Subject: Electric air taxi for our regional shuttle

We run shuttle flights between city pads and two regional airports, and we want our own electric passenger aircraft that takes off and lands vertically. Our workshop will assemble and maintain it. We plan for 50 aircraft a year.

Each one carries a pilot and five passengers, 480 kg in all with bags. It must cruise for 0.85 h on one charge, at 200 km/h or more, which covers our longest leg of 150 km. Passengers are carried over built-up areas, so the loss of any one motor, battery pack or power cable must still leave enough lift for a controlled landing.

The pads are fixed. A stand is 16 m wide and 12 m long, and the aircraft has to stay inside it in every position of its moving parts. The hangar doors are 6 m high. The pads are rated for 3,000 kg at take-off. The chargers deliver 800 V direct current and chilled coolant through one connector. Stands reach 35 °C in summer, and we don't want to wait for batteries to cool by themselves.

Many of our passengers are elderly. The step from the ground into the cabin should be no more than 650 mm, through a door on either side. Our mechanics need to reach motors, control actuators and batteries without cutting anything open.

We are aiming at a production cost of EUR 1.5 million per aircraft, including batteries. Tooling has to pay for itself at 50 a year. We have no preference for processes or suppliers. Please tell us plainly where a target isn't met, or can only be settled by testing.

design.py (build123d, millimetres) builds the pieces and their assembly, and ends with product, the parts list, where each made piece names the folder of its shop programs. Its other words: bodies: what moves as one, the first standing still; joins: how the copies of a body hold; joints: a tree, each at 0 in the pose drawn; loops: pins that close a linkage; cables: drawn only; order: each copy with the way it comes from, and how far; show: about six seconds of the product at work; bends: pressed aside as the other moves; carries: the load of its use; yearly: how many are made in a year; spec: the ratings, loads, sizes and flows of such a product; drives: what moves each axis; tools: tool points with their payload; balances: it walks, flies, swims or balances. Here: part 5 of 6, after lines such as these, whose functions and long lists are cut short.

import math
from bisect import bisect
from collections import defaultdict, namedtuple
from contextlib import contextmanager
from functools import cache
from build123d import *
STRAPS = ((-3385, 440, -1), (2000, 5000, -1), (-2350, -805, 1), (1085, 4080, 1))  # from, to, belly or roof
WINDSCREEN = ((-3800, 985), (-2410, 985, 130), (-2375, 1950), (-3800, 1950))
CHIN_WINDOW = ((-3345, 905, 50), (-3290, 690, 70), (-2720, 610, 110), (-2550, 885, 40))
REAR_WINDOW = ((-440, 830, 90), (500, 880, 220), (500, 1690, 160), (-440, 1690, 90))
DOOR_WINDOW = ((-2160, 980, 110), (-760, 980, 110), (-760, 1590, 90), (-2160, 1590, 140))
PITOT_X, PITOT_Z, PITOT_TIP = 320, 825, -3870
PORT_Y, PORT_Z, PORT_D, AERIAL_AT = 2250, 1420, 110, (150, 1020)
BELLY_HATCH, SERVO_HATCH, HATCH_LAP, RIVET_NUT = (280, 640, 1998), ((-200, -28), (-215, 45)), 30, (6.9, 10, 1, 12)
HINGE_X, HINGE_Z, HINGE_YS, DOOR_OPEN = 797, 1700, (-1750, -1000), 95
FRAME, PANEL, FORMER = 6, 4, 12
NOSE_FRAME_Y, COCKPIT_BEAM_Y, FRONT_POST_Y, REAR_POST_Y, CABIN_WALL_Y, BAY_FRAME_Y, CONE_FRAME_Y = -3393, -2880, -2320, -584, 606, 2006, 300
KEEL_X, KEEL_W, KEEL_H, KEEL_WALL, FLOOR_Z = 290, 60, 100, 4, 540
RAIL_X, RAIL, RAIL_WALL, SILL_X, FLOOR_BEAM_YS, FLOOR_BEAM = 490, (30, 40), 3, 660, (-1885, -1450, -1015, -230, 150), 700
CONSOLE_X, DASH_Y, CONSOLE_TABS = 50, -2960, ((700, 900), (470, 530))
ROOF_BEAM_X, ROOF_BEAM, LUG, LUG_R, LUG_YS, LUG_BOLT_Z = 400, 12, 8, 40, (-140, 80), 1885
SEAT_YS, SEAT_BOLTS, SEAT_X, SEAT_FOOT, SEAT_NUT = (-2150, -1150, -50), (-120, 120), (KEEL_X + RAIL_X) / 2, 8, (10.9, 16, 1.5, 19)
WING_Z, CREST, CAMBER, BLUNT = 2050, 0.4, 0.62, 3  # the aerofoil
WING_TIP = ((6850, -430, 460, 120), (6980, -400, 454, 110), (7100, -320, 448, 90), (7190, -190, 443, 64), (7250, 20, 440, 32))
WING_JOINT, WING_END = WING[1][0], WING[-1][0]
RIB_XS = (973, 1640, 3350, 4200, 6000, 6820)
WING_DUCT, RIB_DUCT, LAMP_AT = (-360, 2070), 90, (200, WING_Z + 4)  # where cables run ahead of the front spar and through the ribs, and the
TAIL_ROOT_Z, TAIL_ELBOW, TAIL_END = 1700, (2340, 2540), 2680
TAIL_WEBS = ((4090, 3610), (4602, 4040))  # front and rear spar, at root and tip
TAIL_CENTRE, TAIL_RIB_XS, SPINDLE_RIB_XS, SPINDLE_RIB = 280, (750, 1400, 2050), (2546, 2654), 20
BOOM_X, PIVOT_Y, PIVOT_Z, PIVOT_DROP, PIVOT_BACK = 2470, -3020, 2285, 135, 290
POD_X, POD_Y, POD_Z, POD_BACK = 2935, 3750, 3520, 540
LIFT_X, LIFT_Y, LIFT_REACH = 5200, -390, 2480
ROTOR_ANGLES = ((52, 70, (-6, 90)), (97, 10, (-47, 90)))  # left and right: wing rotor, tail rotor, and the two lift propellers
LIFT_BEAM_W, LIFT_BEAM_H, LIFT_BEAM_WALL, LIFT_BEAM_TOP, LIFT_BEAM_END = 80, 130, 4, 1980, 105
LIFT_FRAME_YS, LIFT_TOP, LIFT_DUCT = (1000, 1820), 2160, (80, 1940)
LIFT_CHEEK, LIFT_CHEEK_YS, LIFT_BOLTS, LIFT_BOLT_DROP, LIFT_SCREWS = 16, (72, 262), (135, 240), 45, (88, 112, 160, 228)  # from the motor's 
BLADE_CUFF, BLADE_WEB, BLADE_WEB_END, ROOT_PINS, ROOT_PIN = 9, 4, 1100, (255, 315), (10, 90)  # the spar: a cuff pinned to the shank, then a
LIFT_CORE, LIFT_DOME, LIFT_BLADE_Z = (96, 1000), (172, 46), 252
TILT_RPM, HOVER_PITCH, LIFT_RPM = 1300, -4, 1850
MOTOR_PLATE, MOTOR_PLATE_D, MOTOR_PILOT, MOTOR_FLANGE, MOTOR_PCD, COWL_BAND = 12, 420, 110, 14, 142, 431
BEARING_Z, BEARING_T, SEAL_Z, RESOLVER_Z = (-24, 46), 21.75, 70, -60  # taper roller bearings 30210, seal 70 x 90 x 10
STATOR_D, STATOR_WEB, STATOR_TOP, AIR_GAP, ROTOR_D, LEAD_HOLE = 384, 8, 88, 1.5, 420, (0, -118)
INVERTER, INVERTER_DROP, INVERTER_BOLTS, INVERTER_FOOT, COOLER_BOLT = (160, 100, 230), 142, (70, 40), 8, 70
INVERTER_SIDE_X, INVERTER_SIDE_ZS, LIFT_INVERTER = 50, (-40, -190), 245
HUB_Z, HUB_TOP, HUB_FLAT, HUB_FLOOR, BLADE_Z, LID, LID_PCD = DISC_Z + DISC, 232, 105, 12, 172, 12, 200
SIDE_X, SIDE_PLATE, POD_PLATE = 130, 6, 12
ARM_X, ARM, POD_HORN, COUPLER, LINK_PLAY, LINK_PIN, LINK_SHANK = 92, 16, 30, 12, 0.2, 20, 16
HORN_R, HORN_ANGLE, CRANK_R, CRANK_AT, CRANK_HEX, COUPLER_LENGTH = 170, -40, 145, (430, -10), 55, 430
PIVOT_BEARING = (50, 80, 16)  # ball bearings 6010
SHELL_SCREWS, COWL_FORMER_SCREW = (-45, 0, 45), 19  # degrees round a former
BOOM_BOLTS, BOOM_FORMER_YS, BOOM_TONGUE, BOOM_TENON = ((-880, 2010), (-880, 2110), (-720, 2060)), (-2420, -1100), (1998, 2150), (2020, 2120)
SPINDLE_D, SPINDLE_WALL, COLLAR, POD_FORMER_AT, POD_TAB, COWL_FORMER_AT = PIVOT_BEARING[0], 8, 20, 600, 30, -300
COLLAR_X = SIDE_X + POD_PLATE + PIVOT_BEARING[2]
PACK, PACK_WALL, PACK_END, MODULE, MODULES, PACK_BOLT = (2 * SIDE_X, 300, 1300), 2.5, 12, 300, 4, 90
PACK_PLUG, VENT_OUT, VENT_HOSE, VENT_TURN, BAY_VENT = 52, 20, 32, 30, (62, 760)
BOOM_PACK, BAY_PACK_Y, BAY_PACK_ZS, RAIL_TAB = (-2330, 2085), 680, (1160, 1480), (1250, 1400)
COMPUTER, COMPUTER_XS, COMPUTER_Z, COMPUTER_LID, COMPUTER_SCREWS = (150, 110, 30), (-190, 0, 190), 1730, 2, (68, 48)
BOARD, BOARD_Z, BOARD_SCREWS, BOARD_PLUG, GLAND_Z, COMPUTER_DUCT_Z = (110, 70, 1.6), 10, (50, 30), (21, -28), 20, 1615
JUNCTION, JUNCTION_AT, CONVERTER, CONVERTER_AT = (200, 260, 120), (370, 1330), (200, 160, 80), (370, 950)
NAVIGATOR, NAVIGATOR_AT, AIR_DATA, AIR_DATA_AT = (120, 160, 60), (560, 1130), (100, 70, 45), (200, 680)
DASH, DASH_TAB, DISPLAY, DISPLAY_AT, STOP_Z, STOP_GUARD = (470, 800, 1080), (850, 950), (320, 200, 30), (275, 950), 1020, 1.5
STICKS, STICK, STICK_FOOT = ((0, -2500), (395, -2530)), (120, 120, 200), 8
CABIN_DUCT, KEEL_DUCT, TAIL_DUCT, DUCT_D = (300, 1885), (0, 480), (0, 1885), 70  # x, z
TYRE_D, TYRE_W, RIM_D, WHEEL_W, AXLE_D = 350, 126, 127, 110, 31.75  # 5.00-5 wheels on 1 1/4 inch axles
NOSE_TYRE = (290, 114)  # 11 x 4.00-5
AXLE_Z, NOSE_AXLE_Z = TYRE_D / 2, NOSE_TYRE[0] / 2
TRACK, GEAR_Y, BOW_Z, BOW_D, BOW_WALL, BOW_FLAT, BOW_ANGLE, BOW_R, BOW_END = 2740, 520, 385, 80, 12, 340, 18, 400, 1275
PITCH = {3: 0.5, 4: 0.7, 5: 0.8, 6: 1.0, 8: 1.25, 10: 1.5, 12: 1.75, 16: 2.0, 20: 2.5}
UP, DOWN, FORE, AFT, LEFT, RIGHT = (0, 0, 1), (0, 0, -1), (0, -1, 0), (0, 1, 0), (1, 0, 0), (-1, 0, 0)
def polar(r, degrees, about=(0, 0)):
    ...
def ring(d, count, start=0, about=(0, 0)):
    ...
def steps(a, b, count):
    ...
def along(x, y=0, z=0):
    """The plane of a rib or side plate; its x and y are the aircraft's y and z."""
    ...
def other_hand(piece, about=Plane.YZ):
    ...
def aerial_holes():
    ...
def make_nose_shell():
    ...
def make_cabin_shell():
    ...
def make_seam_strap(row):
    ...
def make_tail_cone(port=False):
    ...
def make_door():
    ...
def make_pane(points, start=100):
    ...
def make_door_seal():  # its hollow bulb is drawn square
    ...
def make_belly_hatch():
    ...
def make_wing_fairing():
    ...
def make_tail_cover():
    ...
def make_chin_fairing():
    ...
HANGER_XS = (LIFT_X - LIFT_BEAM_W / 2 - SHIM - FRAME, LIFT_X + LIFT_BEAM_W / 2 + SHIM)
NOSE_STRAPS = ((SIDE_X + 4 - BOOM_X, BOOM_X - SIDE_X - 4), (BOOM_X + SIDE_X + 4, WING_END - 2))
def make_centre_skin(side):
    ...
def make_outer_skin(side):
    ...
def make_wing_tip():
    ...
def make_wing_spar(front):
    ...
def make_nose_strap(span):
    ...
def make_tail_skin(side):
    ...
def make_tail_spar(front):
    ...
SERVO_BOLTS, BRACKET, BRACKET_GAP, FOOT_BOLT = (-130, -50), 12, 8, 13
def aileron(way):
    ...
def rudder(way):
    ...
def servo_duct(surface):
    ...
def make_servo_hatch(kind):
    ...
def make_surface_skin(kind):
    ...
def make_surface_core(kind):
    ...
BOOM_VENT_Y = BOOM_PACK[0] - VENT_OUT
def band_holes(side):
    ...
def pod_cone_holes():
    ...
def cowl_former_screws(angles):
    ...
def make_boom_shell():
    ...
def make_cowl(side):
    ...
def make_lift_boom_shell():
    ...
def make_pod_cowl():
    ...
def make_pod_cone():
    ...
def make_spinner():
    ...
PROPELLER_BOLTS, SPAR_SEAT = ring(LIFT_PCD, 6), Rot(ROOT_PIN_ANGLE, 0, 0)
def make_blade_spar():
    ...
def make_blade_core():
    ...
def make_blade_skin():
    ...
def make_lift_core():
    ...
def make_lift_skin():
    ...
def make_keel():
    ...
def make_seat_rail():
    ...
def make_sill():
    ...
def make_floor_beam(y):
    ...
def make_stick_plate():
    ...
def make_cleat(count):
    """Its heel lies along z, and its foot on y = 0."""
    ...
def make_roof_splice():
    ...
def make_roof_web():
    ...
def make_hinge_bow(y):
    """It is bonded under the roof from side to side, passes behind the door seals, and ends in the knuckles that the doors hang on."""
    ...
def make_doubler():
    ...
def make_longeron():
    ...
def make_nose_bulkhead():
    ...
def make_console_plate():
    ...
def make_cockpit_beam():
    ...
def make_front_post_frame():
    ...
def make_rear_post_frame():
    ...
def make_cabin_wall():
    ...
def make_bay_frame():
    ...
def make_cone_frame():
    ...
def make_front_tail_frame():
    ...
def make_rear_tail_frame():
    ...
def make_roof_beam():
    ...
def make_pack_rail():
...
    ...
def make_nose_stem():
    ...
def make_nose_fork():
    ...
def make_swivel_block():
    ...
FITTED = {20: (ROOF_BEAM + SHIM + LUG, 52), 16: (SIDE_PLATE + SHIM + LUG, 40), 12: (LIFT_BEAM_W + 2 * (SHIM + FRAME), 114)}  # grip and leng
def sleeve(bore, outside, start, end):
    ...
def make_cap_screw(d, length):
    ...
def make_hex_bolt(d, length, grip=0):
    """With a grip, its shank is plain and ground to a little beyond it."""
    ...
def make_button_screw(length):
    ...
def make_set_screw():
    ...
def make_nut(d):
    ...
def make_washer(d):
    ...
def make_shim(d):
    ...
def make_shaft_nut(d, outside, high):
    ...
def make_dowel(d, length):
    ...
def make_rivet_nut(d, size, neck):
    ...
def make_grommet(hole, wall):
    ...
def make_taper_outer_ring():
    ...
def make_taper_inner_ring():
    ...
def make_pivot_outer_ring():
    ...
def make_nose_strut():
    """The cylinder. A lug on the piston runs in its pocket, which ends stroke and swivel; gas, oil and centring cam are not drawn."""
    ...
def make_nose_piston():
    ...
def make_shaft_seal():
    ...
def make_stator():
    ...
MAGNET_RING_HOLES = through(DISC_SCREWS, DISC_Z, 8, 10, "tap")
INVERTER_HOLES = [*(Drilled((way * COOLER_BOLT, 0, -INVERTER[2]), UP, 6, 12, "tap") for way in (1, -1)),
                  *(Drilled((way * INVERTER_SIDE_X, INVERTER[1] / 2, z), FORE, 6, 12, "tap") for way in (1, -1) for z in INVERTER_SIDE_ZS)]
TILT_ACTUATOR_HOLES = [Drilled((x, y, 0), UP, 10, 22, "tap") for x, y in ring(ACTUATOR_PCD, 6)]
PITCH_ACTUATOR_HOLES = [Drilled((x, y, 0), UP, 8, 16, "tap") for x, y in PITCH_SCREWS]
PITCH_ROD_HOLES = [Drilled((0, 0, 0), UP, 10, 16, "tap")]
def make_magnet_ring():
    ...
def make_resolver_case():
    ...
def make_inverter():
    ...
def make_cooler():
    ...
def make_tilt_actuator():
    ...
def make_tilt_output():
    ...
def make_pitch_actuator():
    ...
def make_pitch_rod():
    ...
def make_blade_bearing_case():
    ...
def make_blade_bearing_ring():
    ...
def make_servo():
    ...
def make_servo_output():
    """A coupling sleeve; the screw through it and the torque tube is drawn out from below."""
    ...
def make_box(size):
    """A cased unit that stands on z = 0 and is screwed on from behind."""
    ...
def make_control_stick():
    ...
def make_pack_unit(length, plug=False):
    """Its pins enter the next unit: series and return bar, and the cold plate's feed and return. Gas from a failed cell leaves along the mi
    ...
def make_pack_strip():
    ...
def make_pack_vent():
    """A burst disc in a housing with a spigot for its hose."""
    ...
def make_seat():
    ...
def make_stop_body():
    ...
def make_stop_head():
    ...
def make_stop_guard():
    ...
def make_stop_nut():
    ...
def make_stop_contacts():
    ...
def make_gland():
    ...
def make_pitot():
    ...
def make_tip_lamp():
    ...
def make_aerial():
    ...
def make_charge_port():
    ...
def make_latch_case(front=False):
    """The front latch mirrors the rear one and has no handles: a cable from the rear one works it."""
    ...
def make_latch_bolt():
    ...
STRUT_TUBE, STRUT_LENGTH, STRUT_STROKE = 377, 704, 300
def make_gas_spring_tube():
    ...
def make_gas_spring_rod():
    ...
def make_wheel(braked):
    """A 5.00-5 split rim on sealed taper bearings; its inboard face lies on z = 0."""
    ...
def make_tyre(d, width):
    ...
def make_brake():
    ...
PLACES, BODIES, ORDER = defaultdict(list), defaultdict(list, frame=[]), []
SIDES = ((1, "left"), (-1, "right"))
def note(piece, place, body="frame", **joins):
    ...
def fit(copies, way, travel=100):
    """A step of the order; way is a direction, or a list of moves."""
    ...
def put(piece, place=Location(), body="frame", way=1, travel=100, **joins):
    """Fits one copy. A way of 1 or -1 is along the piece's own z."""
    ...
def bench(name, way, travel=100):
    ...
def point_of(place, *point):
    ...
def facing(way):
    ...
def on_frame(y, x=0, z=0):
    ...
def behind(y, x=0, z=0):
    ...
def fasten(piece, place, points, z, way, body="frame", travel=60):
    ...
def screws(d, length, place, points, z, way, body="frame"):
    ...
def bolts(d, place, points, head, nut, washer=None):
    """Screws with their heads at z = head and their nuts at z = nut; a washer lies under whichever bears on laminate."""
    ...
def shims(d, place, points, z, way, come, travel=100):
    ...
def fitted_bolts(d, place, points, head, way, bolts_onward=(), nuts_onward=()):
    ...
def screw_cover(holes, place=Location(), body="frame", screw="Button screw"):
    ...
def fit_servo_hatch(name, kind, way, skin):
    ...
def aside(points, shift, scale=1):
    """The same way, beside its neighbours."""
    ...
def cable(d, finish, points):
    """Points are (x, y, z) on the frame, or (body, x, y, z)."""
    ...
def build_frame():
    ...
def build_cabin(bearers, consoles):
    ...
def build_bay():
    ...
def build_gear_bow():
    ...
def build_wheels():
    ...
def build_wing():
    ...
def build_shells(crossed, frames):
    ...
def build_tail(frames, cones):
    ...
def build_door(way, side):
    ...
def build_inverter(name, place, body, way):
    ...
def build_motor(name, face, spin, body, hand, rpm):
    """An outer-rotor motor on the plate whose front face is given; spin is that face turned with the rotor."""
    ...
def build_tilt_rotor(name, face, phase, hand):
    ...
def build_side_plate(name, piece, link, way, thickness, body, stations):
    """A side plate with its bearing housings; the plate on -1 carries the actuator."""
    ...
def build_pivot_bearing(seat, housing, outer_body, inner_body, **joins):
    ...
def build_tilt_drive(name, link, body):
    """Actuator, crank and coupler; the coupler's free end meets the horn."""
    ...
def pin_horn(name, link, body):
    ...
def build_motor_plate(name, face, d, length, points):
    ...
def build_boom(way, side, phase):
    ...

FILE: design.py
def build_pod(way, side, phase):
    name, x, spindle = f"{side} tail", way * POD_X, f"Spindle-{1 if way > 0 else 2}"
    nacelle, link, face = f"{name} nacelle", Location(along(x, POD_Y, POD_Z)) * facing(-1), on_frame(POD_Y - POD_BACK, x, POD_Z)

    def collar(k, travel):
        ring_copy = put("Spindle collar", Location(along(x + k * (COLLAR_X + COLLAR / 2) - COLLAR / 2, POD_Y, POD_Z)), way=(way, 0, 0), travel=travel)
        put("Dowel 8x60", Pos(x + k * (COLLAR_X + COLLAR / 2), POD_Y, POD_Z - 30), press=[ring_copy, spindle])

    collar(-way, 400)
    with bench(f"{side} pod", (way, 0, 0), 400):
        first, seats = build_side_plate(name, "Pod side plate", link, -1, POD_PLATE, nacelle, [(0, 0)])
        output = build_tilt_drive(name, link, nacelle)
        horn = put("Pod horn", link * Pos(0, 0, ARM_X))
        pin_horn(name, link, "frame")
        second, more = build_side_plate(name, "Pod side plate", link, 1, POD_PLATE, nacelle, [(0, 0), CRANK_AT])
        build_pivot_bearing(*more[1], nacelle, f"{name} crank", press=output)  # a push fit
        for seat in (seats[0], more[0]):
            build_pivot_bearing(*seat, nacelle, "frame", press=spindle)  # a push fit between the pinned collars
        put("Pod former", face * Location(POD_FORMER_SEAT), nacelle, -1, glue=[first, second])
        for k, side_plate in ((1, first), (-1, second)):
            put("Cowl former", face * Rot(0, 0, 90 - 90 * k) * Location(COWL_FORMER_SEAT), nacelle, (k, 0, 0), glue=side_plate)
        build_motor_plate(name, face, 6, 25, POD_SCREWS)
    put("Dowel 16x90", Pos(x - ARM_X - POD_HORN / 2, POD_Y, POD_Z - 45), way=DOWN, press=[horn, spindle])
    collar(way, 100)
    shell = face * Rot(0, 0, 90 + way * 90)
    put("Pod cone", shell, nacelle, -1, 700)
    screw_cover(pod_cone_holes(), shell, nacelle)
    build_tilt_rotor(name, face, phase, -way)
    for piece, k in (("Pod cowl", 1), ("Pod cowl mate", -1)):
        put(piece, shell, nacelle, tuple(Plane(shell).y_dir * k), 300)
        screw_cover(band_holes(k), shell, nacelle, "Hatch screw")
        screw_cover(cowl_former_screws((k * COWL_FORMER_SCREW, k * (180 - COWL_FORMER_SCREW))), shell, nacelle)


def build_lift_boom(way, side, parked):
    x, lugs = way * LIFT_X, [(y, LIFT_BEAM_Z) for y in LUG_YS]
    with bench(f"{side} lift beam", DOWN, 300):
        beam = put("Lift beam", on_frame(LIFT_Y + LIFT_BEAM, x, LIFT_BEAM_Z))
        fit([note("Beam sleeve", along(x - LIFT_BEAM_W / 2, y, z), press=beam) for y, z in SLEEVES], LEFT)
        frames = [put(f"Lift frame {n + 1}", place(LIFT_Y + k * (y + FRAME), x), way=(0, k, 0), travel=LIFT_BEAM - y + 50, glue=beam)
                  for n, y in enumerate(LIFT_FRAME_YS) for k, place in ((1, on_frame), (-1, behind))]
    for k in (1, -1):
        shims(12, Location(along(x)), lugs, k * LIFT_BEAM_W / 2, k, DOWN)
    fitted_bolts(12, Location(along(x)), lugs, FITTED[12][0] / 2, 1)
    for k, end, angle in zip((-1, 1), ("front", "rear"), parked):
        name, hand, at = f"{side} {end} lift", way * k, Pos(x, LIFT_Y + k * LIFT_REACH, LIFT_BEAM_TOP + MOTOR_PLATE)
        face, spin, rotor, piece = at * Rot(0, 0, 90 - 90 * k), at * Rot(0, 0, angle), f"{name} rotor", "Right-hand lift propeller" if hand > 0 else "Left-hand lift propeller"
        cheeks = face * Location(along(0, 0, -MOTOR_PLATE))
        for n in (1, -1):
            put("Lift cheek", cheeks * Pos(0, 0, (n * (LIFT_BEAM_W + LIFT_CHEEK) - LIFT_CHEEK) / 2), way=n)
        bolts(12, cheeks, LIFT_CHEEK_BOLTS, LIFT_BEAM_W / 2 + LIFT_CHEEK, -LIFT_BEAM_W / 2 - LIFT_CHEEK)
        put("Lift motor plate", face * Pos(0, 0, -MOTOR_PLATE))
        screws(8, 30, face, LIFT_PLATE_SCREWS, 0, 1)
        build_inverter(name, face * Pos(0, -LIFT_INVERTER, INVERTER[1] / 2) * Rot(-90, 0, 0), "frame", UP)
        screws(6, 20, face, LIFT_INVERTER_SCREWS, -MOTOR_PLATE, -1)
        build_motor(name, face, spin, "frame", hand, LIFT_RPM)
        put("Lift hub", spin, rotor)
        fasten("Screw M10x35", spin, HUB_SCREWS, HUB_Z + HUB_FLOOR, 1, rotor, 150)
        with bench(f"{name} propeller", UP):
            core = put(f"{piece} core", spin * Pos(0, 0, LIFT_BLADE_Z), rotor)
            put(piece, spin * Pos(0, 0, LIFT_BLADE_Z), rotor, overmould=core)
        put("Hub cap", spin * Pos(0, 0, LIFT_BLADE_Z + LIFT_DOME[1]), rotor)
        screws(8, 110, spin, PROPELLER_BOLTS, LIFT_BLADE_Z + LIFT_DOME[1] + PANEL, 1, rotor)
        for at, finish in zip(steps(-17, 17, 5), ("blue rubber", *["orange rubber"] * 3, "blue rubber")):  # they pass under the plate, 30 below the magnet ring
            lead = [(INVERTER[0] / 2, -LIFT_INVERTER - 45 - at, 25), (112 + at, -LIFT_INVERTER - 25 - at, 5), (112 + at, -225, -26), (LIFT_LEAD[0] + 5 + at, -120, -30),
                    *((LIFT_LEAD[0] + at, LIFT_LEAD[1] + y, z) for y, z in ((-12, -12), (0, 22))), (112 + at, -65, 48), (*polar(STATOR_D / 2 - 30, at / 4 - 30), 55)]
            cable(8, finish, [point_of(face, *p) for p in lead])
        cable(6, "black rubber", [point_of(face, *p) for p in ((0, 0, RESOLVER_Z - 30), (50, -15, -115), (140, -150, -70), (145, -320, 20), (INVERTER[0] / 2, -340, 85))])
    shells = []  # the motor lifts out through the opening under the propeller, and its plate with the inverter then tilts out of it
    for k, hand in SIDES:
        shells.append(put(f"{hand.title()} lift boom shell", Pos(x, LIFT_Y, 0), way=[(k * 260, 0, 0), (0, 0, -500)], glue=frames + shells))


# Rails: four 800 V packs of 47 Ah, each with fuse, precharge and twin contactors for 500 A, feed four buses that are isolated from each other,
#   two in each junction box (2 x 35 mm2, 220 A in the hover). Each motor has two windings, each with its own inverter channel, fuse and cable
#   (orange, 2 x 10 mm2, 55 A in the hover, 120 A at most): one from the left box and one from the right. A bus serves two diagonally opposite
#   pairs of rotors, so that with a pack, a cable or a whole box lost all eight keep turning, and the other bus gives 440 A for the landing.
#   The charge port has a cable to each box, whose contactors pass it to both buses, and inhibits the inverters. The buses float under insulation
#   monitors; the cables' screens bond every case and motor to the keels and the skin's mesh.
# Each box feeds one 28 V converter (110 A, with backup cells and fused outlets); a tie with ideal diodes lets either carry the other's loads.
# Each inverter drives both windings of its motor, reads its resolver, and runs its cooler, whose oil passes it and the stator (blue hoses).
# The packs' cold plates are chilled to 20 C from the ground through the charge port (blue hoses); a flight warms their 150 kJ/K by 25 K.
#   Each pack's burst disc opens into a hose that leads overboard.
# The black looms carry 28 V (2 x 2.5 mm2) from the converters and three CAN buses from the flight computers: to every inverter, to the tilt
#   actuators (18 A, driver, brake and encoder inside), through the slip rings to the pitch actuators (8 A), to the servos (10 A), the wheel
#   brakes (6 A), the displays, sticks, air data and navigation units and pitot heaters (12 A) and the position lamps (1 A). Each bus runs out
#   and back in every branch, as one chain, and has its two terminators of 120 ohm in the plugs at its ends.
# The guarded emergency stop has two contacts, each on its own pair of cores to every pack controller. The contactors open when both do;
#   one open contact or broken core only warns.
# The link plug on a pack's first module, the looms' plugs and branches, and their ties to the frames are not drawn
def lay_cables(way, side):
    def lay(d, finish, points):
        cable(d, finish, [(*p[:-3], way * p[-3], *p[-2:]) for p in points])

    def plugged(points, shift):
        return [points[0], *aside(points[1:-1], shift), points[-1]]

    (x, z), (y, high), wall = CABIN_DUCT, WING_DUCT, CABIN_WALL_Y
    junction, aft = (JUNCTION_AT[0] - 30, wall + 60, JUNCTION_AT[1] + JUNCTION[1] / 2), (JUNCTION_AT[0], wall + JUNCTION[2], JUNCTION_AT[1])
    lead = ((-FRAME - GLAND_Z, COMPUTER_Z + BOARD_PLUG[1]), (-FRAME - GLAND_Z, COMPUTER_DUCT_Z + 40), (-FRAME - GLAND_Z, COMPUTER_DUCT_Z + 25), (-FRAME / 2, COMPUTER_DUCT_Z), (22, COMPUTER_DUCT_Z - 20))
    middle, computer = ([(at + way * BOARD_PLUG[0], wall + back, level) for back, level in lead] for at in COMPUTER_XS[1:])  # from the board through gland and wall
    converter = (CONVERTER_AT[0], wall + CONVERTER[2] / 2, CONVERTER_AT[1])
    feed = [(converter[0] - CONVERTER[0] / 2, *converter[1:]), (215, wall + 25, 1150), (computer[-1][0], wall + 25, 1560)]  # the computers' buses join the 28 V loom at its end
    riser = (x + 20, wall + 90, z - 150)
    signal = [*feed, (x - 40, wall + 60, COMPUTER_DUCT_Z), (x, *riser[1:])]
    cabin = [(x, wall + 60, z - 20), (x, wall - 40, z), (x, 400, z)]
    wing = [*cabin, (x - 20, y + 110, z), (x - 30, y - 20, z + 80), (x + 20, y, high - 15), (x + 200, y, high), (BOOM_X - 200, y, high), (BOOM_X - SIDE_X, y, high), (BOOM_X - SIDE_X + 30, y, high)]
    boom = [*wing, (BOOM_X - 10, y - 110, high), (BOOM_X, -800, high + 10)]
    over_pack = [*boom, (BOOM_X, -900, 2110), (BOOM_X, -955, 2215), (BOOM_X, -1080, 2265), (BOOM_X, -2300, 2270)]
    tilt = [*((BOOM_X + way * out, PIVOT_Y + back, PIVOT_Z + up) for out, back, up in ((90, 620, 35), (112, 500, 56), (112, 340, 56), (60, 200, 45), (0, 60, 15))),
            *((f"{side} wing nacelle", BOOM_X, PIVOT_Y - back, PIVOT_Z - drop) for back, drop in ((60, 40), (110, 150), (110, PIVOT_DROP + INVERTER_DROP - INVERTER[1] / 2)))]
    outer = [*wing, (BOOM_X + 200, y, high), (LIFT_X - 250, y, high - 8)]
    duct = (LIFT_X - LIFT_DUCT[0], LIFT_DUCT[1])
    lift = {k: [(duct[0] - 15, y + 10, high - 35), (duct[0], y + 10 + 30 * k, duct[1] + 25), (duct[0], y + 150 * k, duct[1]), (duct[0], LIFT_Y + k * (LIFT_FRAME_YS[1] + 40), duct[1]),
                (duct[0] - 40, LIFT_Y + k * (LIFT_REACH - 450), duct[1] + 60), (duct[0], LIFT_Y + k * (LIFT_REACH - 400), duct[1] + 110)] for k in (1, -1)}
    cone = [(300, 1200, 1560), (260, BAY_FRAME_Y, 1620), (100, CONE_FRAME_Y, 1800), (25, TAIL_WEBS[0][0] - 100, TAIL_DUCT[1]), (25, TAIL_WEBS[0][0] + 100, TAIL_DUCT[1])]
    box = [tuple(tail_box(at)) for at in (TAIL_CENTRE, *TAIL_RIB_XS, TAIL_ELBOW[0] + 30)]
    pod = [*cone, *box, (SPINDLE_RIB_XS[0] - 90, POD_DUCT[0] + 10, POD_Z - 12), *((at, *POD_DUCT) for at in (SPINDLE_RIB_XS[0] - 20, TAIL_END - 30, TAIL_END + 15)),
           *((f"{side} tail nacelle", POD_X - inward, POD_Y - ahead, POD_Z - drop) for inward, ahead, drop in ((195, 100, 0), (150, 190, 10), (60, 300, 40), (40, 340, INVERTER_DROP - INVERTER[1] / 2)))]
    bundle = [(a, a, b) for a, b in ring(44, 12, 15)]
    for k, route in enumerate((tilt, lift[-1], lift[1])):
        for own in (1, -1):  # the feed from the other side's box crosses over the packs
            outlet, place = (own * (junction[0] + 20 * k + 55 - 35 * own), *junction[1:]), bundle[2 * k + 3 - 3 * own]
            across_bay = [(at, wall + 90 + 14 * k + 21 * way, level) for at, level in ((-330, 1620), (-180, 1690), (150, 1700))] * (own < 0)
            lay(12, "orange rubber", [outlet, *across_bay, *aside([riser, *(outer if k else over_pack)], place), *aside(route, place if k else (6.5 * own, 0, 3 * own), 0.4 if k else 1)])
        lay(7, "black rubber", [*signal, *aside(outer if k else over_pack, bundle[2 * k + 1]), *aside(route, bundle[2 * k + 3] if k else (0, -10, -12), 0.5 if k else 1)])
    boom_plug, bay_plug = (BOOM_X, BOOM_PACK[0] + PACK[2] + 14, BOOM_PACK[1]), (0, BAY_PACK_Y + PACK[2] + 14, BAY_PACK_ZS[way > 0])
    lay(20, "orange rubber", [junction, riser, *boom, boom_plug])
    lay(20, "orange rubber", [bay_plug, (20, BAY_FRAME_Y + 90, bay_plug[2]), (150, BAY_FRAME_Y + 160, 1400), (250, BAY_FRAME_Y, 1420), (330, 1200, 1300), (*aft[:2], aft[2] - 60)])
    port = [(-way * 330, PORT_Y, PORT_Z), (-way * 270, PORT_Y - 20, PORT_Z + 30), *[(0, PORT_Y, 1480), (230, PORT_Y - 90, 1500)] * (way > 0), (300, BAY_FRAME_Y, 1500)]
    lay(20, "orange rubber", [*port, (370, 1200, 1400), (*aft[:2], aft[2] + 60)])
    for k in (1, -1):
        lay(10, "blue rubber", [*aside(port, (0, 20 * k, 18 * k)), *aside([(350, 1200, 1600), riser, *boom], bundle[9 + 2 * k]), *aside([boom_plug], (0, 0, 17 * k))])
        lay(10, "blue rubber", aside([*port[:2], (-way * 120, PORT_Y - 60, (PORT_Z + bay_plug[2]) / 2), (0, BAY_FRAME_Y + 110, bay_plug[2]), bay_plug], (0, 0, 17 * k)))
    spigot = [polar(r, VENT_TURN - 90, (0, bay_plug[2])) for r in (60, 90)]
    lay(VENT_HOSE, "red rubber", [*((at, BAY_PACK_Y - VENT_OUT, level) for at, level in (*spigot, (BAY_VENT[0], bay_plug[2] - 130), (BAY_VENT[0], 1000), (BAY_VENT[0], 970))), (*BAY_VENT, 700), (*BAY_VENT, 500), (*BAY_VENT, 405)])
    lay(VENT_HOSE, "red rubber", [(BOOM_X, BOOM_VENT_Y, level) for level in (BOOM_PACK[1] - 60, 1860)])
    for route in ([*over_pack, (BOOM_X - way * 60, -2450, 2335), (BOOM_X - way * 60, PIVOT_Y + CRANK_AT[0] + 44, PIVOT_Z + CRANK_AT[1] + 44)],
                  [*outer, (LIFT_X + 200, y + 20, high - 10), (WING_END, y + 35, high - 12), (WING_END + 200, -150, LAMP_AT[1] + 4), (WING_TIP[-1][0] - 12, *LAMP_AT)]):
        lay(7, "black rubber", plugged(signal + route, [c / 2 for c in bundle[9]]))
    for own, start in ((1, [aft]), (-1, [(-aft[0] - 40, *aft[1:]), (-330, 900, 1560), (-150, 980 + 20 * way, 1680), (150, 1080 + 20 * way, 1680)])):
        lay(12, "orange rubber", [*start, *aside(pod, (6 * own, 6 * own, 0))])
    lay(7, "black rubber", plugged([*signal[:-1], *pod], (0, 0, 8.5)))
    lay(7, "black rubber", [pod[-1], (pod[-1][0], POD_X - 40, POD_Y - 270, POD_Z - 50), (pod[-1][0], POD_X - 40, POD_Y, POD_Z - 110), (pod[-1][0], POD_X - 40, POD_Y + CRANK_AT[0], POD_Z - (70 if way > 0 else 52))])
    servos = [[*(point_of(servo_duct(kind(1)), 0, 0, z) for z in (30, -30)), point_of(kind(1).mount, SERVO_BOLTS[0] - 20, -10, 0)] for kind in (aileron, rudder)]
    bays = [(at, RIB_DUCT, WING_Z + 14) for at in (ROOF_BEAM_X - 60, ROOF_BEAM_X + 60, BOOM_X, HANGER_XS[1] + 15)]
    lay(6, "black rubber", [*signal, *cabin[:2], (x - 10, 300, z + 20), (x - 40, RIB_DUCT + 40, z + 30), (x - 40, RIB_DUCT, WING_Z - 20), *bays, *servos[0]])
    lay(6, "black rubber", [*signal[:-1], *cone, box[0], *servos[1]])
    lay(10, "orange rubber", [(*converter[:2], JUNCTION_AT[1] - JUNCTION[1] / 2), (*converter[:2], converter[2] + CONVERTER[1] / 2)])
    if way > 0:
        lay(12, "black rubber", [(at, wall + back, converter[2] - 50) for at, back in ((feed[0][0], 60), (150, 120), (0, 160), (-150, 120), (-feed[0][0], 60))])
    lay(6, "black rubber", [*computer, *feed[::-1]])
    lay(6, "black rubber", [*middle, (70, wall + 25, 1625), (140, wall + 25, 1620), (190, wall + 25, 1540), (200, wall + 25, 1100), (*feed[0][:2], converter[2] + 30)])
    navigator, aerial = (NAVIGATOR_AT[0], wall + NAVIGATOR[2] / 2, NAVIGATOR_AT[1]), aerial_holes()[0]
    lay(6, "black rubber", [(converter[0] + CONVERTER[0] / 2, *converter[1:]), (navigator[0] - 15, navigator[1], converter[2] + 20), (*navigator[:2], navigator[2] - NAVIGATOR[1] / 2)])
    lay(5, "black rubber", [(*navigator[:2], navigator[2] + NAVIGATOR[1] / 2), (navigator[0] - 20, 700, 1550), (300, 950, 1900), *(tuple(Vector(aerial.at) + Vector(aerial.along) * deep) for deep in (70, 12))])
    floor = [(*converter[:2], converter[2] - CONVERTER[1] / 2), (200, wall + 90, 620), (15, wall + 50, 480), (15, wall - 50, 480)]
    keel = [*floor, (100, FLOOR_BEAM_YS[-1] + 100, 470), (100, REAR_POST_Y, 470), (100, FRONT_POST_Y, 470)]
    dash = [*keel, (10, COCKPIT_BEAM_Y + 60, 490), (10, COCKPIT_BEAM_Y - 50, 500), (30, DASH_Y - 110, 750)]
    stick = STICKS[way < 0]
    cable(6, "black rubber", [*keel, *([(100, -2400, 425), (stick[0], stick[1] + 20, 470)] if way > 0 else [(200, -2380, 415), (400, -2420, 425), (*stick, 500)]), (*stick, FLOOR_Z + PANEL)])
    air_data, probe = (AIR_DATA_AT[0], NOSE_FRAME_Y + AIR_DATA[2], AIR_DATA_AT[1]), [(PITOT_X, NOSE_FRAME_Y + back, PITOT_Z) for back in (50, 4)]
    for end in ([(140, DASH_Y - 120, 880), (DISPLAY_AT[0], DASH_Y - 50, DISPLAY_AT[1]), (DISPLAY_AT[0], DASH_Y, DISPLAY_AT[1])], [(5, DASH_Y - 100, STOP_Z - 40), (5, DASH_Y - 45, STOP_Z)],
                [(150, NOSE_FRAME_Y + 200, 780), *probe], [(130, NOSE_FRAME_Y + 220, 770), (air_data[0] - 30, air_data[1] + 50, air_data[2] + 10), (air_data[0] - 30, *air_data[1:])]):
        lay(6, "black rubber", dash + end)
    for k, finish in ((1, "red rubber"), (-1, "blue rubber")):  # pitot and static pressure
        lay(5, finish, aside([*probe[::-1], (PITOT_X - 50, air_data[1] + 70, 750), (air_data[0] + 20, air_data[1] + 45, air_data[2] + 5), (air_data[0] + 20, *air_data[1:])], (3 * k, 0, -3)))
    leg = [(x, GEAR_Y - BOW_D / 2 - 4, z) for x, z in ((BOW_KNEES[0] + 20, BOW_Z - 5), (BOW_KNEES[1], AXLE_Z + 8))]
    lay(6, "black rubber", [*floor, (120, GEAR_Y - 60, 460), (KEEL_X - 70, GEAR_Y - 85, 428), (KEEL_X + 20, GEAR_Y - 85, 428), (KEEL_X + 55, GEAR_Y - 62, 420), *leg, (BOW_END - 90, GEAR_Y - 40, AXLE_Z + 55), (BOW_END + 8, GEAR_Y, AXLE_Z + 85)])


def build_aircraft():
    bearers, consoles, crossed, frames = build_frame()
    build_cabin(bearers, consoles)
    build_bay()
    build_gear_bow()
    build_wing()
    cones = build_shells(crossed, frames)
    build_wheels()
    build_tail(frames[1][2], cones)
    for (way, side), (wing_phase, tail_phase, parked) in zip(SIDES, ROTOR_ANGLES):
        build_door(way, side)
        build_boom(way, side, wing_phase)
        build_pod(way, side, tail_phase)
        build_lift_boom(way, side, parked)
        fit_servo_hatch("aileron", aileron, way, f"{side.title()} lower skin-1")
        lay_cables(way, side)


def copies(name, piece):
    return [place * piece for place in PLACES[name]]


if __name__ == "__main__":
    build_aircraft()
    assembly = Compound(children=[
        *copies("Keel", make_keel()),  # Keel
        *copies("Seat rail", make_seat_rail()),  # Seat rail
        *copies("Sill", make_sill()),  # Sill
        *copies("Floor beam 1", make_floor_beam(FLOOR_BEAM_YS[0])),  # Floor beam 1
        *copies("Floor beam 2", make_floor_beam(FLOOR_BEAM_YS[1])),  # Floor beam 2
        *copies("Floor beam 3", make_floor_beam(FLOOR_BEAM_YS[2])),  # Floor beam 3
        *copies("Floor beam 4", make_floor_beam(FLOOR_BEAM_YS[3])),  # Floor beam 4
        *copies("Floor beam 5", make_floor_beam(FLOOR_BEAM_YS[4])),  # Floor beam 5
        *copies("Long cleat", make_cleat(3)),  # Long cleat
        *copies("Short cleat", make_cleat(2)),  # Short cleat
        *copies("Rear post frame", make_rear_post_frame()),  # Rear post frame
        *copies("Front post frame", make_front_post_frame()),  # Front post frame
        *copies("Cockpit beam", make_cockpit_beam()),  # Cockpit beam
        *copies("Console plate", make_console_plate()),  # Console plate
        *copies("Nose bulkhead", make_nose_bulkhead()),  # Nose bulkhead
        *copies("Roof beam", make_roof_beam()),  # Roof beam
        *copies("Roof splice", make_roof_splice()),  # Roof splice
        *copies("Roof web", make_roof_web()),  # Roof web
        *copies("Cabin wall", make_cabin_wall()),  # Cabin wall
        *copies("Pack rail", make_pack_rail()),  # Pack rail
        *copies("Bay frame", make_bay_frame()),  # Bay frame
        *copies("Longeron", make_longeron()),  # Longeron
        *copies("Cone frame", make_cone_frame()),  # Cone frame
        *copies("Front tail frame", make_front_tail_frame()),  # Front tail frame
        *copies("Rear tail frame", make_rear_tail_frame()),  # Rear tail frame
        *copies("Door stud", make_door_stud()),  # Door stud
        *copies("Instrument panel", make_instrument_panel()),  # Instrument panel
        *copies("Cockpit floor", make_floor(0)),  # Cockpit floor
        *copies("Cabin floor", make_floor(1)),  # Cabin floor
        *copies("Rear floor", make_floor(2)),  # Rear floor
        *copies("Stick plate", make_stick_plate()),  # Stick plate
        *copies("Seam strap 1", make_seam_strap(0)),  # Seam strap 1
        *copies("Seam strap 2", make_seam_strap(1)),  # Seam strap 2
        *copies("Seam strap 3", make_seam_strap(2)),  # Seam strap 3
        *copies("Seam strap 4", make_seam_strap(3)),  # Seam strap 4
        *copies("Hinge bow 1", make_hinge_bow(HINGE_YS[0])),  # Hinge bow 1
        *copies("Hinge bow 2", make_hinge_bow(HINGE_YS[1])),  # Hinge bow 2
        *copies("Left cabin shell", make_cabin_shell()),  # Left cabin shell
        *copies("Right cabin shell", other_hand(make_cabin_shell())),  # Right cabin shell
        *copies("Left tail cone", make_tail_cone()),  # Left tail cone
        *copies("Right tail cone", other_hand(make_tail_cone(port=True))),  # Right tail cone
        *copies("Left nose shell", make_nose_shell()),  # Left nose shell
        *copies("Right nose shell", other_hand(make_nose_shell())),  # Right nose shell
        *copies("Left chin fairing", make_chin_fairing()),  # Left chin fairing
        *copies("Right chin fairing", other_hand(make_chin_fairing())),  # Right chin fairing
        *copies("Left door", make_door()),  # Left door
        *copies("Right door", other_hand(make_door())),  # Right door
        *copies("Strut pin", make_strut_pin()),  # Strut pin
        *copies("Wing fairing", make_wing_fairing()),  # Wing fairing
        *copies("Tail cover", make_tail_cover()),  # Tail cover
        *copies("Belly hatch", make_belly_hatch()),  # Belly hatch
        *copies("Front wing spar", make_wing_spar(True)),  # Front wing spar
        *copies("Rear wing spar", make_wing_spar(False)),  # Rear wing spar
        *copies("Root rib", make_root_rib()),  # Root rib
        *copies("Boom rib", make_boom_rib()),  # Boom rib
        *copies("Rear boom web", make_boom_web(False)),  # Rear boom web
        *copies("Front boom web", make_boom_web(True)),  # Front boom web
        *copies("Wing rib 1", make_wing_rib(RIB_XS[0])),  # Wing rib 1
        *copies("Wing rib 2", make_wing_rib(RIB_XS[1])),  # Wing rib 2
        *copies("Wing rib 3", make_wing_rib(RIB_XS[2])),  # Wing rib 3
        *copies("Wing rib 4", make_wing_rib(RIB_XS[3])),  # Wing rib 4
        *copies("Wing rib 5", make_wing_rib(RIB_XS[4])),  # Wing rib 5
        *copies("Wing rib 6", make_wing_rib(RIB_XS[5])),  # Wing rib 6
        *copies("Hanger rib 1", make_hanger_rib(HANGER_XS[0])),  # Hanger rib 1
        *copies("Hanger rib 2", make_hanger_rib(HANGER_XS[1])),  # Hanger rib 2
        *copies("Centre lower skin", make_centre_skin(-1)),  # Centre lower skin
        *copies("Centre upper skin", make_centre_skin(1)),  # Centre upper skin
        *copies("Left lower skin", make_outer_skin(-1)),  # Left lower skin
        *copies("Right lower skin", other_hand(make_outer_skin(-1))),  # Right lower skin
        *copies("Left upper skin", make_outer_skin(1)),  # Left upper skin
        *copies("Right upper skin", other_hand(make_outer_skin(1))),  # Right upper skin
        *copies("Centre nose strap", make_nose_strap(NOSE_STRAPS[0])),  # Centre nose strap
        *copies("Left nose strap", make_nose_strap(NOSE_STRAPS[1])),  # Left nose strap
        *copies("Right nose strap", other_hand(make_nose_strap(NOSE_STRAPS[1]))),  # Right nose strap
        *copies("Left wing tip", make_wing_tip()),  # Left wing tip
        *copies("Right wing tip", other_hand(make_wing_tip())),  # Right wing tip
        *copies("Front tail spar", make_tail_spar(True)),  # Front tail spar
        *copies("Rear tail spar", make_tail_spar(False)),  # Rear tail spar
        *copies("Tail rib 1", make_tail_rib(TAIL_RIB_XS[0])),  # Tail rib 1
        *copies("Tail rib 2", make_tail_rib(TAIL_RIB_XS[1])),  # Tail rib 2
        *copies("Tail rib 3", make_tail_rib(TAIL_RIB_XS[2])),  # Tail rib 3
        *copies("Left lower tail skin", make_tail_skin(-1)),  # Left lower tail skin
        *copies("Right lower tail skin", other_hand(make_tail_skin(-1))),  # Right lower tail skin
        *copies("Left upper tail skin", make_tail_skin(1)),  # Left upper tail skin
        *copies("Right upper tail skin", other_hand(make_tail_skin(1))),  # Right upper tail skin
        *copies("Aileron tube", make_torque_tube(aileron)),  # Aileron tube
        *copies("Aileron core", make_surface_core(aileron)),  # Aileron core
        *copies("Aileron skin", make_surface_skin(aileron)),  # Aileron skin
        *copies("Ruddervator tube", make_torque_tube(rudder)),  # Ruddervator tube
        *copies("Ruddervator core", make_surface_core(rudder)),  # Ruddervator core
        *copies("Ruddervator skin", make_surface_skin(rudder)),  # Ruddervator skin
        *copies("Spindle rib", make_spindle_rib()),  # Spindle rib
        *copies("Spindle", make_spindle()),  # Spindle
        *copies("Tail tip plate", make_tail_tip_plate()),  # Tail tip plate
        *copies("Hinge bracket", make_hinge_bracket()),  # Hinge bracket
        *copies("Boom side plate", make_boom_side_plate()),  # Boom side plate
        *copies("Left boom former 1", make_boom_former(BOOM_FORMER_YS[0])),  # Left boom former 1
        *copies("Right boom former 1", other_hand(make_boom_former(BOOM_FORMER_YS[0]))),  # Right boom former 1
        *copies("Left boom former 2", make_boom_former(BOOM_FORMER_YS[1])),  # Left boom former 2
        *copies("Right boom former 2", other_hand(make_boom_former(BOOM_FORMER_YS[1]))),  # Right boom former 2
        *copies("Left aileron hatch", make_servo_hatch(aileron)),  # Left aileron hatch
        *copies("Right aileron hatch", other_hand(make_servo_hatch(aileron))),  # Right aileron hatch
        *copies("Left ruddervator hatch", make_servo_hatch(rudder)),  # Left ruddervator hatch
        *copies("Right ruddervator hatch", other_hand(make_servo_hatch(rudder))),  # Right ruddervator hatch
        *copies("Doubler", make_doubler()),  # Doubler
        *copies("Left boom shell", make_boom_shell()),  # Left boom shell
        *copies("Right boom shell", other_hand(make_boom_shell())),  # Right boom shell
        *copies("Left lift boom shell", make_lift_boom_shell()),  # Left lift boom shell
        *copies("Right lift boom shell", other_hand(make_lift_boom_shell())),  # Right lift boom shell
        *copies("Lift frame 1", make_lift_frame(LIFT_FRAME_YS[0])),  # Lift frame 1
        *copies("Lift frame 2", make_lift_frame(LIFT_FRAME_YS[1])),  # Lift frame 2
        *copies("Lift beam", make_lift_beam()),  # Lift beam
        *copies("Beam sleeve", make_beam_sleeve()),  # Beam sleeve
        *copies("Lift cheek", make_lift_cheek()),  # Lift cheek
        *copies("Cowl", make_cowl(-1)),  # Cowl
        *copies("Cowl top", make_cowl(1)),  # Cowl top
        *copies("Pod cowl", make_pod_cowl()),  # Pod cowl
        *copies("Pod cowl mate", other_hand(make_pod_cowl(), Plane.XZ)),  # Pod cowl mate
        *copies("Pod cone", make_pod_cone()),  # Pod cone

        *copies("Pod side plate", make_pod_side_plate()),  # Pod side plate
        *copies("Pod former", make_pod_former()),  # Pod former
        *copies("Cowl former", make_cowl_former()),  # Cowl former
        *copies("Pod horn", make_pod_horn()),  # Pod horn
        *copies("Spindle collar", make_spindle_collar()),  # Spindle collar
        *copies("Pivot housing", make_pivot_housing()),  # Pivot housing
        *copies("Pivot pin", make_pivot_pin()),  # Pivot pin
        *copies("Tilt arm", make_tilt_arm()),  # Tilt arm
        *copies("Tilt crank", make_tilt_crank()),  # Tilt crank
        *copies("Tilt coupler", make_tilt_coupler()),  # Tilt coupler
        *copies("Link pin", make_link_pin()),  # Link pin
        *copies("Motor plate", make_motor_plate()),  # Motor plate
        *copies("Lift motor plate", make_lift_motor_plate()),  # Lift motor plate
        *copies("Motor housing", make_motor_housing()),  # Motor housing
        *copies("Motor shaft", make_motor_shaft()),  # Motor shaft
        *copies("Rotor disc", make_rotor_disc()),  # Rotor disc
        *copies("Pitch hub", make_pitch_hub()),  # Pitch hub
        *copies("Hub lid", make_hub_lid()),  # Hub lid
        *copies("Pitch spool", make_pitch_spool()),  # Pitch spool
        *copies("Blade shank", make_blade_shank(1)),  # Blade shank
        *copies("Left-hand blade shank", make_blade_shank(-1)),  # Left-hand blade shank
        *copies("Spinner", make_spinner()),  # Spinner
        *copies("Lift hub", make_lift_hub()),  # Lift hub
        *copies("Hub cap", make_hub_cap()),  # Hub cap
        *copies("Right-hand blade", make_blade_skin()),  # Right-hand blade
        *copies("Left-hand blade", other_hand(make_blade_skin(), Plane.XZ)),  # Left-hand blade
        *copies("Right-hand blade spar", make_blade_spar()),  # Right-hand blade spar
        *copies("Left-hand blade spar", other_hand(make_blade_spar(), Plane.XZ)),  # Left-hand blade spar
        *copies("Right-hand blade core", make_blade_core()),  # Right-hand blade core
        *copies("Left-hand blade core", other_hand(make_blade_core(), Plane.XZ)),  # Left-hand blade core
        *copies("Right-hand lift propeller", make_lift_skin()),  # Right-hand lift propeller
        *copies("Left-hand lift propeller", other_hand(make_lift_skin(), Plane.XZ)),  # Left-hand lift propeller
        *copies("Right-hand lift propeller core", make_lift_core()),  # Right-hand lift propeller core
        *copies("Left-hand lift propeller core", other_hand(make_lift_core(), Plane.XZ)),  # Left-hand lift propeller core
        *copies("Pack case", make_pack_case()),  # Pack case
        *copies("Pack end plate", make_pack_end_plate()),  # Pack end plate
        *copies("Pack insulator", make_pack_insulator()),  # Pack insulator
        *copies("Computer case", make_computer_case()),  # Computer case
        *copies("Computer lid", make_computer_lid()),  # Computer lid
        *copies("Flight control board", make_flight_control_board()),  # Flight control board
        *copies("Gear bow", make_gear_bow()),  # Gear bow
        *copies("Main axle", make_main_axle()),  # Main axle
        *copies("Swivel block", make_swivel_block()),  # Swivel block
        *copies("Nose stem", make_nose_stem()),  # Nose stem
        *copies("Nose fork", make_nose_fork()),  # Nose fork
        *copies("Nose axle", make_nose_axle()),  # Nose axle
        *copies("Bow saddle", make_bow_clamp(SADDLE_HOLES)),  # Bow saddle
        *copies("Bow cap", make_bow_clamp(CAP_HOLES)),  # Bow cap
        *copies("Left windscreen", make_pane(WINDSCREEN, 2)),  # Left windscreen
        *copies("Right windscreen", other_hand(make_pane(WINDSCREEN, 2))),  # Right windscreen
        *copies("Left chin window", make_pane(CHIN_WINDOW)),  # Left chin window
        *copies("Right chin window", other_hand(make_pane(CHIN_WINDOW))),  # Right chin window
        *copies("Left rear window", make_pane(REAR_WINDOW)),  # Left rear window
        *copies("Right rear window", other_hand(make_pane(REAR_WINDOW))),  # Right rear window
        *copies("Left door window", make_pane(DOOR_WINDOW)),  # Left door window
        *copies("Right door window", other_hand(make_pane(DOOR_WINDOW))),  # Right door window
        *copies("Left door seal", make_door_seal()),  # Left door seal
        *copies("Right door seal", other_hand(make_door_seal())),  # Right door seal
        *copies("Stator", make_stator()),  # Stator
        *copies("Magnet ring", make_magnet_ring()),  # Magnet ring
        *copies("Motor bearing outer ring", make_taper_outer_ring()),  # Motor bearing outer ring
        *copies("Motor bearing inner ring", make_taper_inner_ring()),  # Motor bearing inner ring
        *copies("Shaft seal", make_shaft_seal()),  # Shaft seal
        *copies("Shaft nut", make_shaft_nut(50, 70, 11)),  # Shaft nut
        *copies("Resolver case", make_resolver_case()),  # Resolver case
        *copies("Resolver rotor", sleeve(40, 52.3, SHAFT_END, RESOLVER_Z)),  # Resolver rotor
        *copies("Inverter", make_inverter()),  # Inverter
        *copies("Cooler", make_cooler()),  # Cooler
        *copies("Pitch actuator", make_pitch_actuator()),  # Pitch actuator
        *copies("Pitch actuator rod", make_pitch_rod()),  # Pitch actuator rod
        *copies("Blade bearing", make_blade_bearing_case()),  # Blade bearing
        *copies("Blade bearing ring", make_blade_bearing_ring()),  # Blade bearing ring
        *copies("Blade nut", make_shaft_nut(45, 65, 10)),  # Blade nut
        *copies("Tilt actuator", make_tilt_actuator()),  # Tilt actuator
        *copies("Tilt actuator output", make_tilt_output()),  # Tilt actuator output
        *copies("Pivot bearing outer ring", make_pivot_outer_ring()),  # Pivot bearing outer ring
        *copies("Pivot bearing inner ring", sleeve(PIVOT_BEARING[0], PIVOT_BEARING[0] + 10, 0, PIVOT_BEARING[2])),  # Pivot bearing inner ring
        *copies("Servo", make_servo()),  # Servo
        *copies("Servo output", make_servo_output()),  # Servo output
        *copies("Plain bush", sleeve(20.06, 23, 0, 12)),  # Plain bush
        *copies("Battery module", make_pack_unit(MODULE)),  # Battery module
        *copies("Pack contactor unit", make_pack_unit(PACK[2] - 2 * STACK - MODULES * MODULE, plug=True)),  # Pack contactor unit
        *copies("Pack strip", make_pack_strip()),  # Pack strip
        *copies("Pack vent", make_pack_vent()),  # Pack vent
        *copies("Junction box", make_box(JUNCTION)),  # Junction box
        *copies("Converter", make_box(CONVERTER)),  # Converter
        *copies("Navigation unit", make_box(NAVIGATOR)),  # Navigation unit
        *copies("Aerial", make_aerial()),  # Aerial
        *copies("Air data unit", make_box(AIR_DATA)),  # Air data unit
        *copies("Charge port", make_charge_port()),  # Charge port
        *copies("Cable gland", make_gland()),  # Cable gland
        *copies("Display", make_box(DISPLAY)),  # Display
        *copies("Control stick", make_control_stick()),  # Control stick
        *copies("Emergency stop body", make_stop_body()),  # Emergency stop body
        *copies("Emergency stop head", make_stop_head()),  # Emergency stop head
        *copies("Emergency stop guard", make_stop_guard()),  # Emergency stop guard
        *copies("Emergency stop nut", make_stop_nut()),  # Emergency stop nut
        *copies("Emergency stop contacts", make_stop_contacts()),  # Emergency stop contacts
        *copies("Pitot tube", make_pitot()),  # Pitot tube
        *copies("Left position lamp", make_tip_lamp()),  # Left position lamp
        *copies("Right position lamp", make_tip_lamp()),  # Right position lamp
        *copies("Seat", make_seat()),  # Seat
        *copies("Gas spring tube", make_gas_spring_tube()),  # Gas spring tube
        *copies("Gas spring rod", make_gas_spring_rod()),  # Gas spring rod
        *copies("Left latch", make_latch_case()),  # Left latch
        *copies("Right latch", other_hand(make_latch_case())),  # Right latch
        *copies("Latch bolt", make_latch_bolt()),  # Latch bolt
        *copies("Left front latch", make_latch_case(front=True)),  # Left front latch
        *copies("Right front latch", other_hand(make_latch_case(front=True))),  # Right front latch
        *copies("Front latch bolt", make_latch_bolt()),  # Front latch bolt
        *copies("Nose strut", make_nose_strut()),  # Nose strut
        *copies("Nose strut piston", make_nose_piston()),  # Nose strut piston
        *copies("Main wheel", make_wheel(braked=True)),  # Main wheel
        *copies("Nose wheel", make_wheel(braked=False)),  # Nose wheel
        *copies("Tyre", make_tyre(TYRE_D, TYRE_W)),  # Tyre
        *copies("Nose tyre", make_tyre(*NOSE_TYRE)),  # Nose tyre
        *copies("Brake", make_brake()),  # Brake
        *copies("Axle nut", make_shaft_nut(30, 45, 7)),  # Axle nut
        *copies("Button screw", make_button_screw(12)),  # Button screw
        *copies("Hatch screw", make_button_screw(16)),  # Hatch screw
        *copies("Rivet nut", make_rivet_nut(5, RIVET_NUT, 6.5)),  # Rivet nut
        *copies("Seat nut", make_rivet_nut(8, SEAT_NUT, 11)),  # Seat nut
        *copies("Set screw", make_set_screw()),  # Set screw
        *copies("Screw M3x6", make_cap_screw(3, 6)),  # Screw M3x6
        *copies("Screw M4x10", make_cap_screw(4, 10)),  # Screw M4x10
        *copies("Screw M5x12", make_cap_screw(5, 12)),  # Screw M5x12
        *copies("Screw M6x16", make_cap_screw(6, 16)),  # Screw M6x16
        *copies("Screw M6x20", make_cap_screw(6, 20)),  # Screw M6x20
        *copies("Screw M6x25", make_cap_screw(6, 25)),  # Screw M6x25
        *copies("Screw M6x30", make_cap_screw(6, 30)),  # Screw M6x30
        *copies("Screw M8x16", make_cap_screw(8, 16)),  # Screw M8x16
        *copies("Screw M8x20", make_cap_screw(8, 20)),  # Screw M8x20
        *copies("Screw M8x25", make_cap_screw(8, 25)),  # Screw M8x25
        *copies("Screw M8x30", make_cap_screw(8, 30)),  # Screw M8x30
        *copies("Screw M8x35", make_cap_screw(8, 35)),  # Screw M8x35
        *copies("Screw M8x110", make_cap_screw(8, 110)),  # Screw M8x110
        *copies("Screw M10x25", make_cap_screw(10, 25)),  # Screw M10x25
        *copies("Screw M10x30", make_cap_screw(10, 30)),  # Screw M10x30
        *copies("Screw M10x35", make_cap_screw(10, 35)),  # Screw M10x35
        *copies("Screw M10x40", make_cap_screw(10, 40)),  # Screw M10x40
        *copies("Screw M12x35", make_cap_screw(12, 35)),  # Screw M12x35
        *copies("Screw M12x80", make_cap_screw(12, 80)),  # Screw M12x80
        *copies("Screw M12x100", make_cap_screw(12, 100)),  # Screw M12x100
        *copies("Screw M12x130", make_cap_screw(12, 130)),  # Screw M12x130
        *copies("Bolt M10x35", make_hex_bolt(10, 35)),  # Bolt M10x35
        *copies("Fitted bolt M12", make_hex_bolt(12, *FITTED[12][::-1])),  # Fitted bolt M12
        *copies("Fitted bolt M16", make_hex_bolt(16, *FITTED[16][::-1])),  # Fitted bolt M16
        *copies("Fitted bolt M20", make_hex_bolt(20, *FITTED[20][::-1])),  # Fitted bolt M20
        *copies("Washer M5", make_washer(5)),  # Washer M5
        *copies("Washer M6", make_washer(6)),  # Washer M6
        *copies("Washer M8", make_washer(8)),  # Washer M8
        *copies("Washer M12", make_washer(12)),  # Washer M12
        *copies("Washer M16", make_washer(16)),  # Washer M16
        *copies("Washer M20", make_washer(20)),  # Washer M20
        *copies("Shim 6", make_shim(6)),  # Shim 6
        *copies("Shim 12", make_shim(12)),  # Shim 12
        *copies("Shim 16", make_shim(16)),  # Shim 16
        *copies("Shim 20", make_shim(20)),  # Shim 20
        *copies("Nut M6", make_nut(6)),  # Nut M6
        *copies("Nut M8", make_nut(8)),  # Nut M8
        *copies("Nut M12", make_nut(12)),  # Nut M12
        *copies("Nut M16", make_nut(16)),  # Nut M16
        *copies("Nut M20", make_nut(20)),  # Nut M20
        *copies("Dowel 8x20", make_dowel(8, 20)),  # Dowel 8x20
        *copies("Dowel 8x36", make_dowel(8, 36)),  # Dowel 8x36
        *copies("Dowel 8x60", make_dowel(8, 60)),  # Dowel 8x60
        *copies("Dowel 10x30", make_dowel(10, 30)),  # Dowel 10x30
        *copies("Dowel 10x90", make_dowel(*ROOT_PIN)),  # Dowel 10x90
        *copies("Dowel 12x90", make_dowel(12, 90)),  # Dowel 12x90
        *copies("Dowel 16x28", make_dowel(16, 28)),  # Dowel 16x28
        *copies("Dowel 16x90", make_dowel(16, 90)),  # Dowel 16x90
        *copies("Grommet 12x12", make_grommet(12, 12)),  # Grommet 12x12
        *copies("Grommet 30x6", make_grommet(30, 6)),  # Grommet 30x6
        *copies("Grommet 30x20", make_grommet(30, 20)),  # Grommet 30x20
        *copies("Grommet 70x6", make_grommet(70, 6)),  # Grommet 70x6
        *copies("Grommet 70x8", make_grommet(70, 8)),  # Grommet 70x8
    ])


def both(*names):
    return [f"{side.title()} {name}" for name in names for _, side in SIDES]


def numbered(name, count):
    return [f"{name} {k + 1}" for k in range(count)]


def sized(kind):
    """The pieces of a kind, each with the two sizes in its name."""
    return [(name, *map(int, name.split()[1].split("x"))) for name in PLACES if name.startswith(kind)]


def bought(name, material, finish, grams, threads=()):
    return {"bought": name, "material": material, "finish": finish, "grams": grams, **({"threads": list(threads)} if threads else {})}


def thread(male, d, pitch, start, end):
    return {"male": male, "d": d, "pitch": pitch, "from": start, "to": end}


def tapped(holes):
    return [thread(False, h.d, PITCH[h.d], h.at, tuple(Vector(h.at) + Vector(h.along) * h.depth)) for h in holes]


def ring_nut(name, d, high, grams):
    return bought(f"lock nut {name} M{d}x1.5 with locking insert", "steel C45", "zinc steel", grams, [thread(False, d, 1.5, (0, 0, 0), (0, 0, high))])


ALLOY, LAMINATE, STEEL = "aluminium 7075-T6", "phenolic laminate", "alloy steel 42CrMo4"
MADE = (  # material, finish, pieces
    ("bakelite", "white paint", [*both("cabin shell", "tail cone", "lower skin", "upper skin", "wing tip", "lower tail skin", "upper tail skin", "boom shell", "aileron hatch", "ruddervator hatch"),
                                 "Centre lower skin", "Centre upper skin", "Wing fairing", "Tail cover", "Belly hatch", "Aileron skin", "Ruddervator skin", "Pod cowl", "Pod cowl mate", "Pod cone",
                                 "Right-hand lift propeller", "Left-hand lift propeller"]),
    ("melamine", "white plastic", both("lift boom shell")),
    ("bakelite", "#454a52 paint", both("nose shell", "chin fairing", "door")),
    ("bakelite", "#d9bd14 paint", ["Cowl", "Cowl top"]),
    ("bakelite", "#1c1e22 paint", ["Spinner", "Right-hand blade", "Left-hand blade"]),
    ("carbon fibre", "black plastic", ["Front wing spar", "Rear wing spar", "Front tail spar", "Rear tail spar"]),
    ("bakelite", "black plastic", [*numbered("Seam strap", len(STRAPS)), "Centre nose strap", *both("nose strap"),
                                   "Right-hand blade spar", "Left-hand blade spar"]),
    ("silicone", "red rubber", ["Pack insulator"]),
    ("foam", "cream plastic", ["Aileron core", "Ruddervator core", "Right-hand blade core", "Left-hand blade core", "Right-hand lift propeller core", "Left-hand lift propeller core"]),
    (LAMINATE, "black plastic", ["Rear post frame", "Front post frame", "Cockpit beam", "Cabin wall", "Bay frame", "Cone frame", "Front tail frame", "Rear tail frame", "Cockpit floor", "Cabin floor",
                                 "Rear floor", *numbered("Floor beam", len(FLOOR_BEAM_YS)), *numbered("Wing rib", len(RIB_XS)), *numbered("Tail rib", len(TAIL_RIB_XS)), *numbered("Lift frame", 2)]),
    (LAMINATE, "white paint", ["Tail tip plate"]),
    (ALLOY, "light grey paint", ["Keel", "Seat rail", "Lift beam"]),  # too long for the anodising tank
    (ALLOY, "aluminium", ["Longeron", "Console plate", "Nose bulkhead", "Roof beam", "Pack rail", "Root rib", "Boom rib", *numbered("Hanger rib", 2), "Aileron tube", "Ruddervator tube", "Spindle rib",
                          "Hinge bracket", "Boom side plate", "Pod side plate", "Pod horn", "Spindle collar", "Pivot housing", "Tilt arm", "Tilt crank", "Tilt coupler", "Motor plate",
                          "Lift motor plate", "Beam sleeve", "Motor housing", "Rotor disc", "Pitch hub", "Hub lid", "Blade shank", "Lift hub", "Bow saddle", "Bow cap", "Swivel block",
                          "Doubler", "Pod former", "Cowl former", *both(*numbered("boom former", 2)), "Left-hand blade shank", "Lift cheek", "Sill", "Stick plate", "Roof splice", *numbered("Hinge bow", 2)]),
    ("aluminium 5052-H32", "aluminium", ["Roof web", "Front boom web", "Rear boom web"]),
    ("aluminium 6061-T6", "aluminium", ["Pack case", "Pack end plate", "Computer case", "Computer lid", "Long cleat", "Short cleat"]),
    ("aluminium 6061-T6", "black anodised aluminium", ["Instrument panel"]),
    ("aluminium 6061-T6", "white paint", ["Hub cap"]),
    (STEEL, "zinc steel", ["Door stud", "Strut pin", "Spindle", "Pivot pin", "Link pin", "Motor shaft", "Main axle", "Nose axle"]),
    (STEEL, "blackened steel", ["Pitch spool"]),
    (STEEL, "white paint", ["Gear bow", "Nose stem"]),
    ("structural steel S355", "white paint", ["Nose fork"]),
    ("FR4", "green", ["Flight control board"]))

TAPER, DEEP_GROOVE = "taper roller bearing 30210, 50 x 90 x 21.75", "sealed ball bearing 6010-2RS, 50 x 80 x 16"
RESOLVER, BLADE_BEARING = "dual resolver with six-way slip ring 28 V 10 A", "flanged double-row angular contact bearing unit, bore 45, 150 kN"
PITCH_ACTUATOR = "roller screw linear actuator 28 V 200 W, 25 kN, stroke 12, with brake and absolute encoder"
TILT_ACTUATOR = "rotary actuator 28 V 500 W, planetary gearbox 800:1, 2500 N m, with absolute encoder and brake 4000 N m at the output"
SERVO, GAS_SPRING, LATCH = "rotary servo actuator 28 V, 200 N m, with absolute encoder", f"gas spring with eyes 10/22, stroke {STRUT_STROKE}, length {STRUT_LENGTH}, 600 N", "door latch with flush outer handle, inner lever and detent"
STOP = "emergency stop button 22 mm, 40 mm head, twist release, 2 NC"
FRONT_LATCH, OLEO = "door latch with detent, worked by cable", "oleo-pneumatic nose strut, piston 50, stroke 130, castoring 60 degrees each way, with shimmy damper"
LOCKED = " with thread lock"
# Motors, actuators, batteries and avionics are units of their class, with estimated sizes, ratings and masses
BOUGHT = {
    "Stator": bought("frameless motor stator 384 x 74, two windings, oil-cooled, 800 V 125 kW", "electrical steel M270-35A", "copper", 16000),
    "Magnet ring": bought("frameless motor rotor 420 x 90, 40 poles, balanced", "steel C45", "steel", 7000, tapped(MAGNET_RING_HOLES)),
    "Motor bearing outer ring": bought(TAPER, "bearing steel 100Cr6", "ground steel", 178),
    "Motor bearing inner ring": bought(TAPER, "bearing steel 100Cr6", "ground steel", 362),
    "Shaft seal": bought("rotary shaft seal 70 x 90 x 10, type A, nbr", "rubber", "black rubber", 55),
    "Shaft nut": ring_nut("KM10", 50, 11, 140), "Blade nut": ring_nut("KM9", 45, 10, 120), "Axle nut": ring_nut("KM6", 30, 7, 43),
    "Resolver case": bought(RESOLVER, "aluminium 6061-T6", "black anodised aluminium", 380), "Resolver rotor": bought(RESOLVER, "steel C45", "steel", 90),
    "Inverter": bought("dual-channel motor inverter 800 V, 2 x 120 A with separate inputs, with CAN", "aluminium 6061-T6", "aluminium", 5500, tapped(INVERTER_HOLES)),
    "Cooler": bought("oil cooler with pump and fan 28 V 120 W", "aluminium 6061-T6", "black paint", 1300),
    "Pitch actuator": bought(PITCH_ACTUATOR, "aluminium 6061-T6", "black anodised aluminium", 3200, tapped(PITCH_ACTUATOR_HOLES)),
    "Pitch actuator rod": bought(PITCH_ACTUATOR, "steel C45", "chrome", 220, tapped(PITCH_ROD_HOLES)),
    "Blade bearing": bought(BLADE_BEARING, "bearing steel 100Cr6", "ground steel", 900), "Blade bearing ring": bought(BLADE_BEARING, "bearing steel 100Cr6", "ground steel", 450),
    "Tilt actuator": bought(TILT_ACTUATOR, "aluminium 6061-T6", "grey paint", 9000, tapped(TILT_ACTUATOR_HOLES)), "Tilt actuator output": bought(TILT_ACTUATOR, STEEL, "steel", 2000),
    "Pivot bearing outer ring": bought(DEEP_GROOVE, "bearing steel 100Cr6", "ground steel", 170), "Pivot bearing inner ring": bought(DEEP_GROOVE, "bearing steel 100Cr6", "ground steel", 90),
    "Plain bush": bought("wrapped composite bush 20 x 23 x 12", "mild steel S235", "steel", 9),
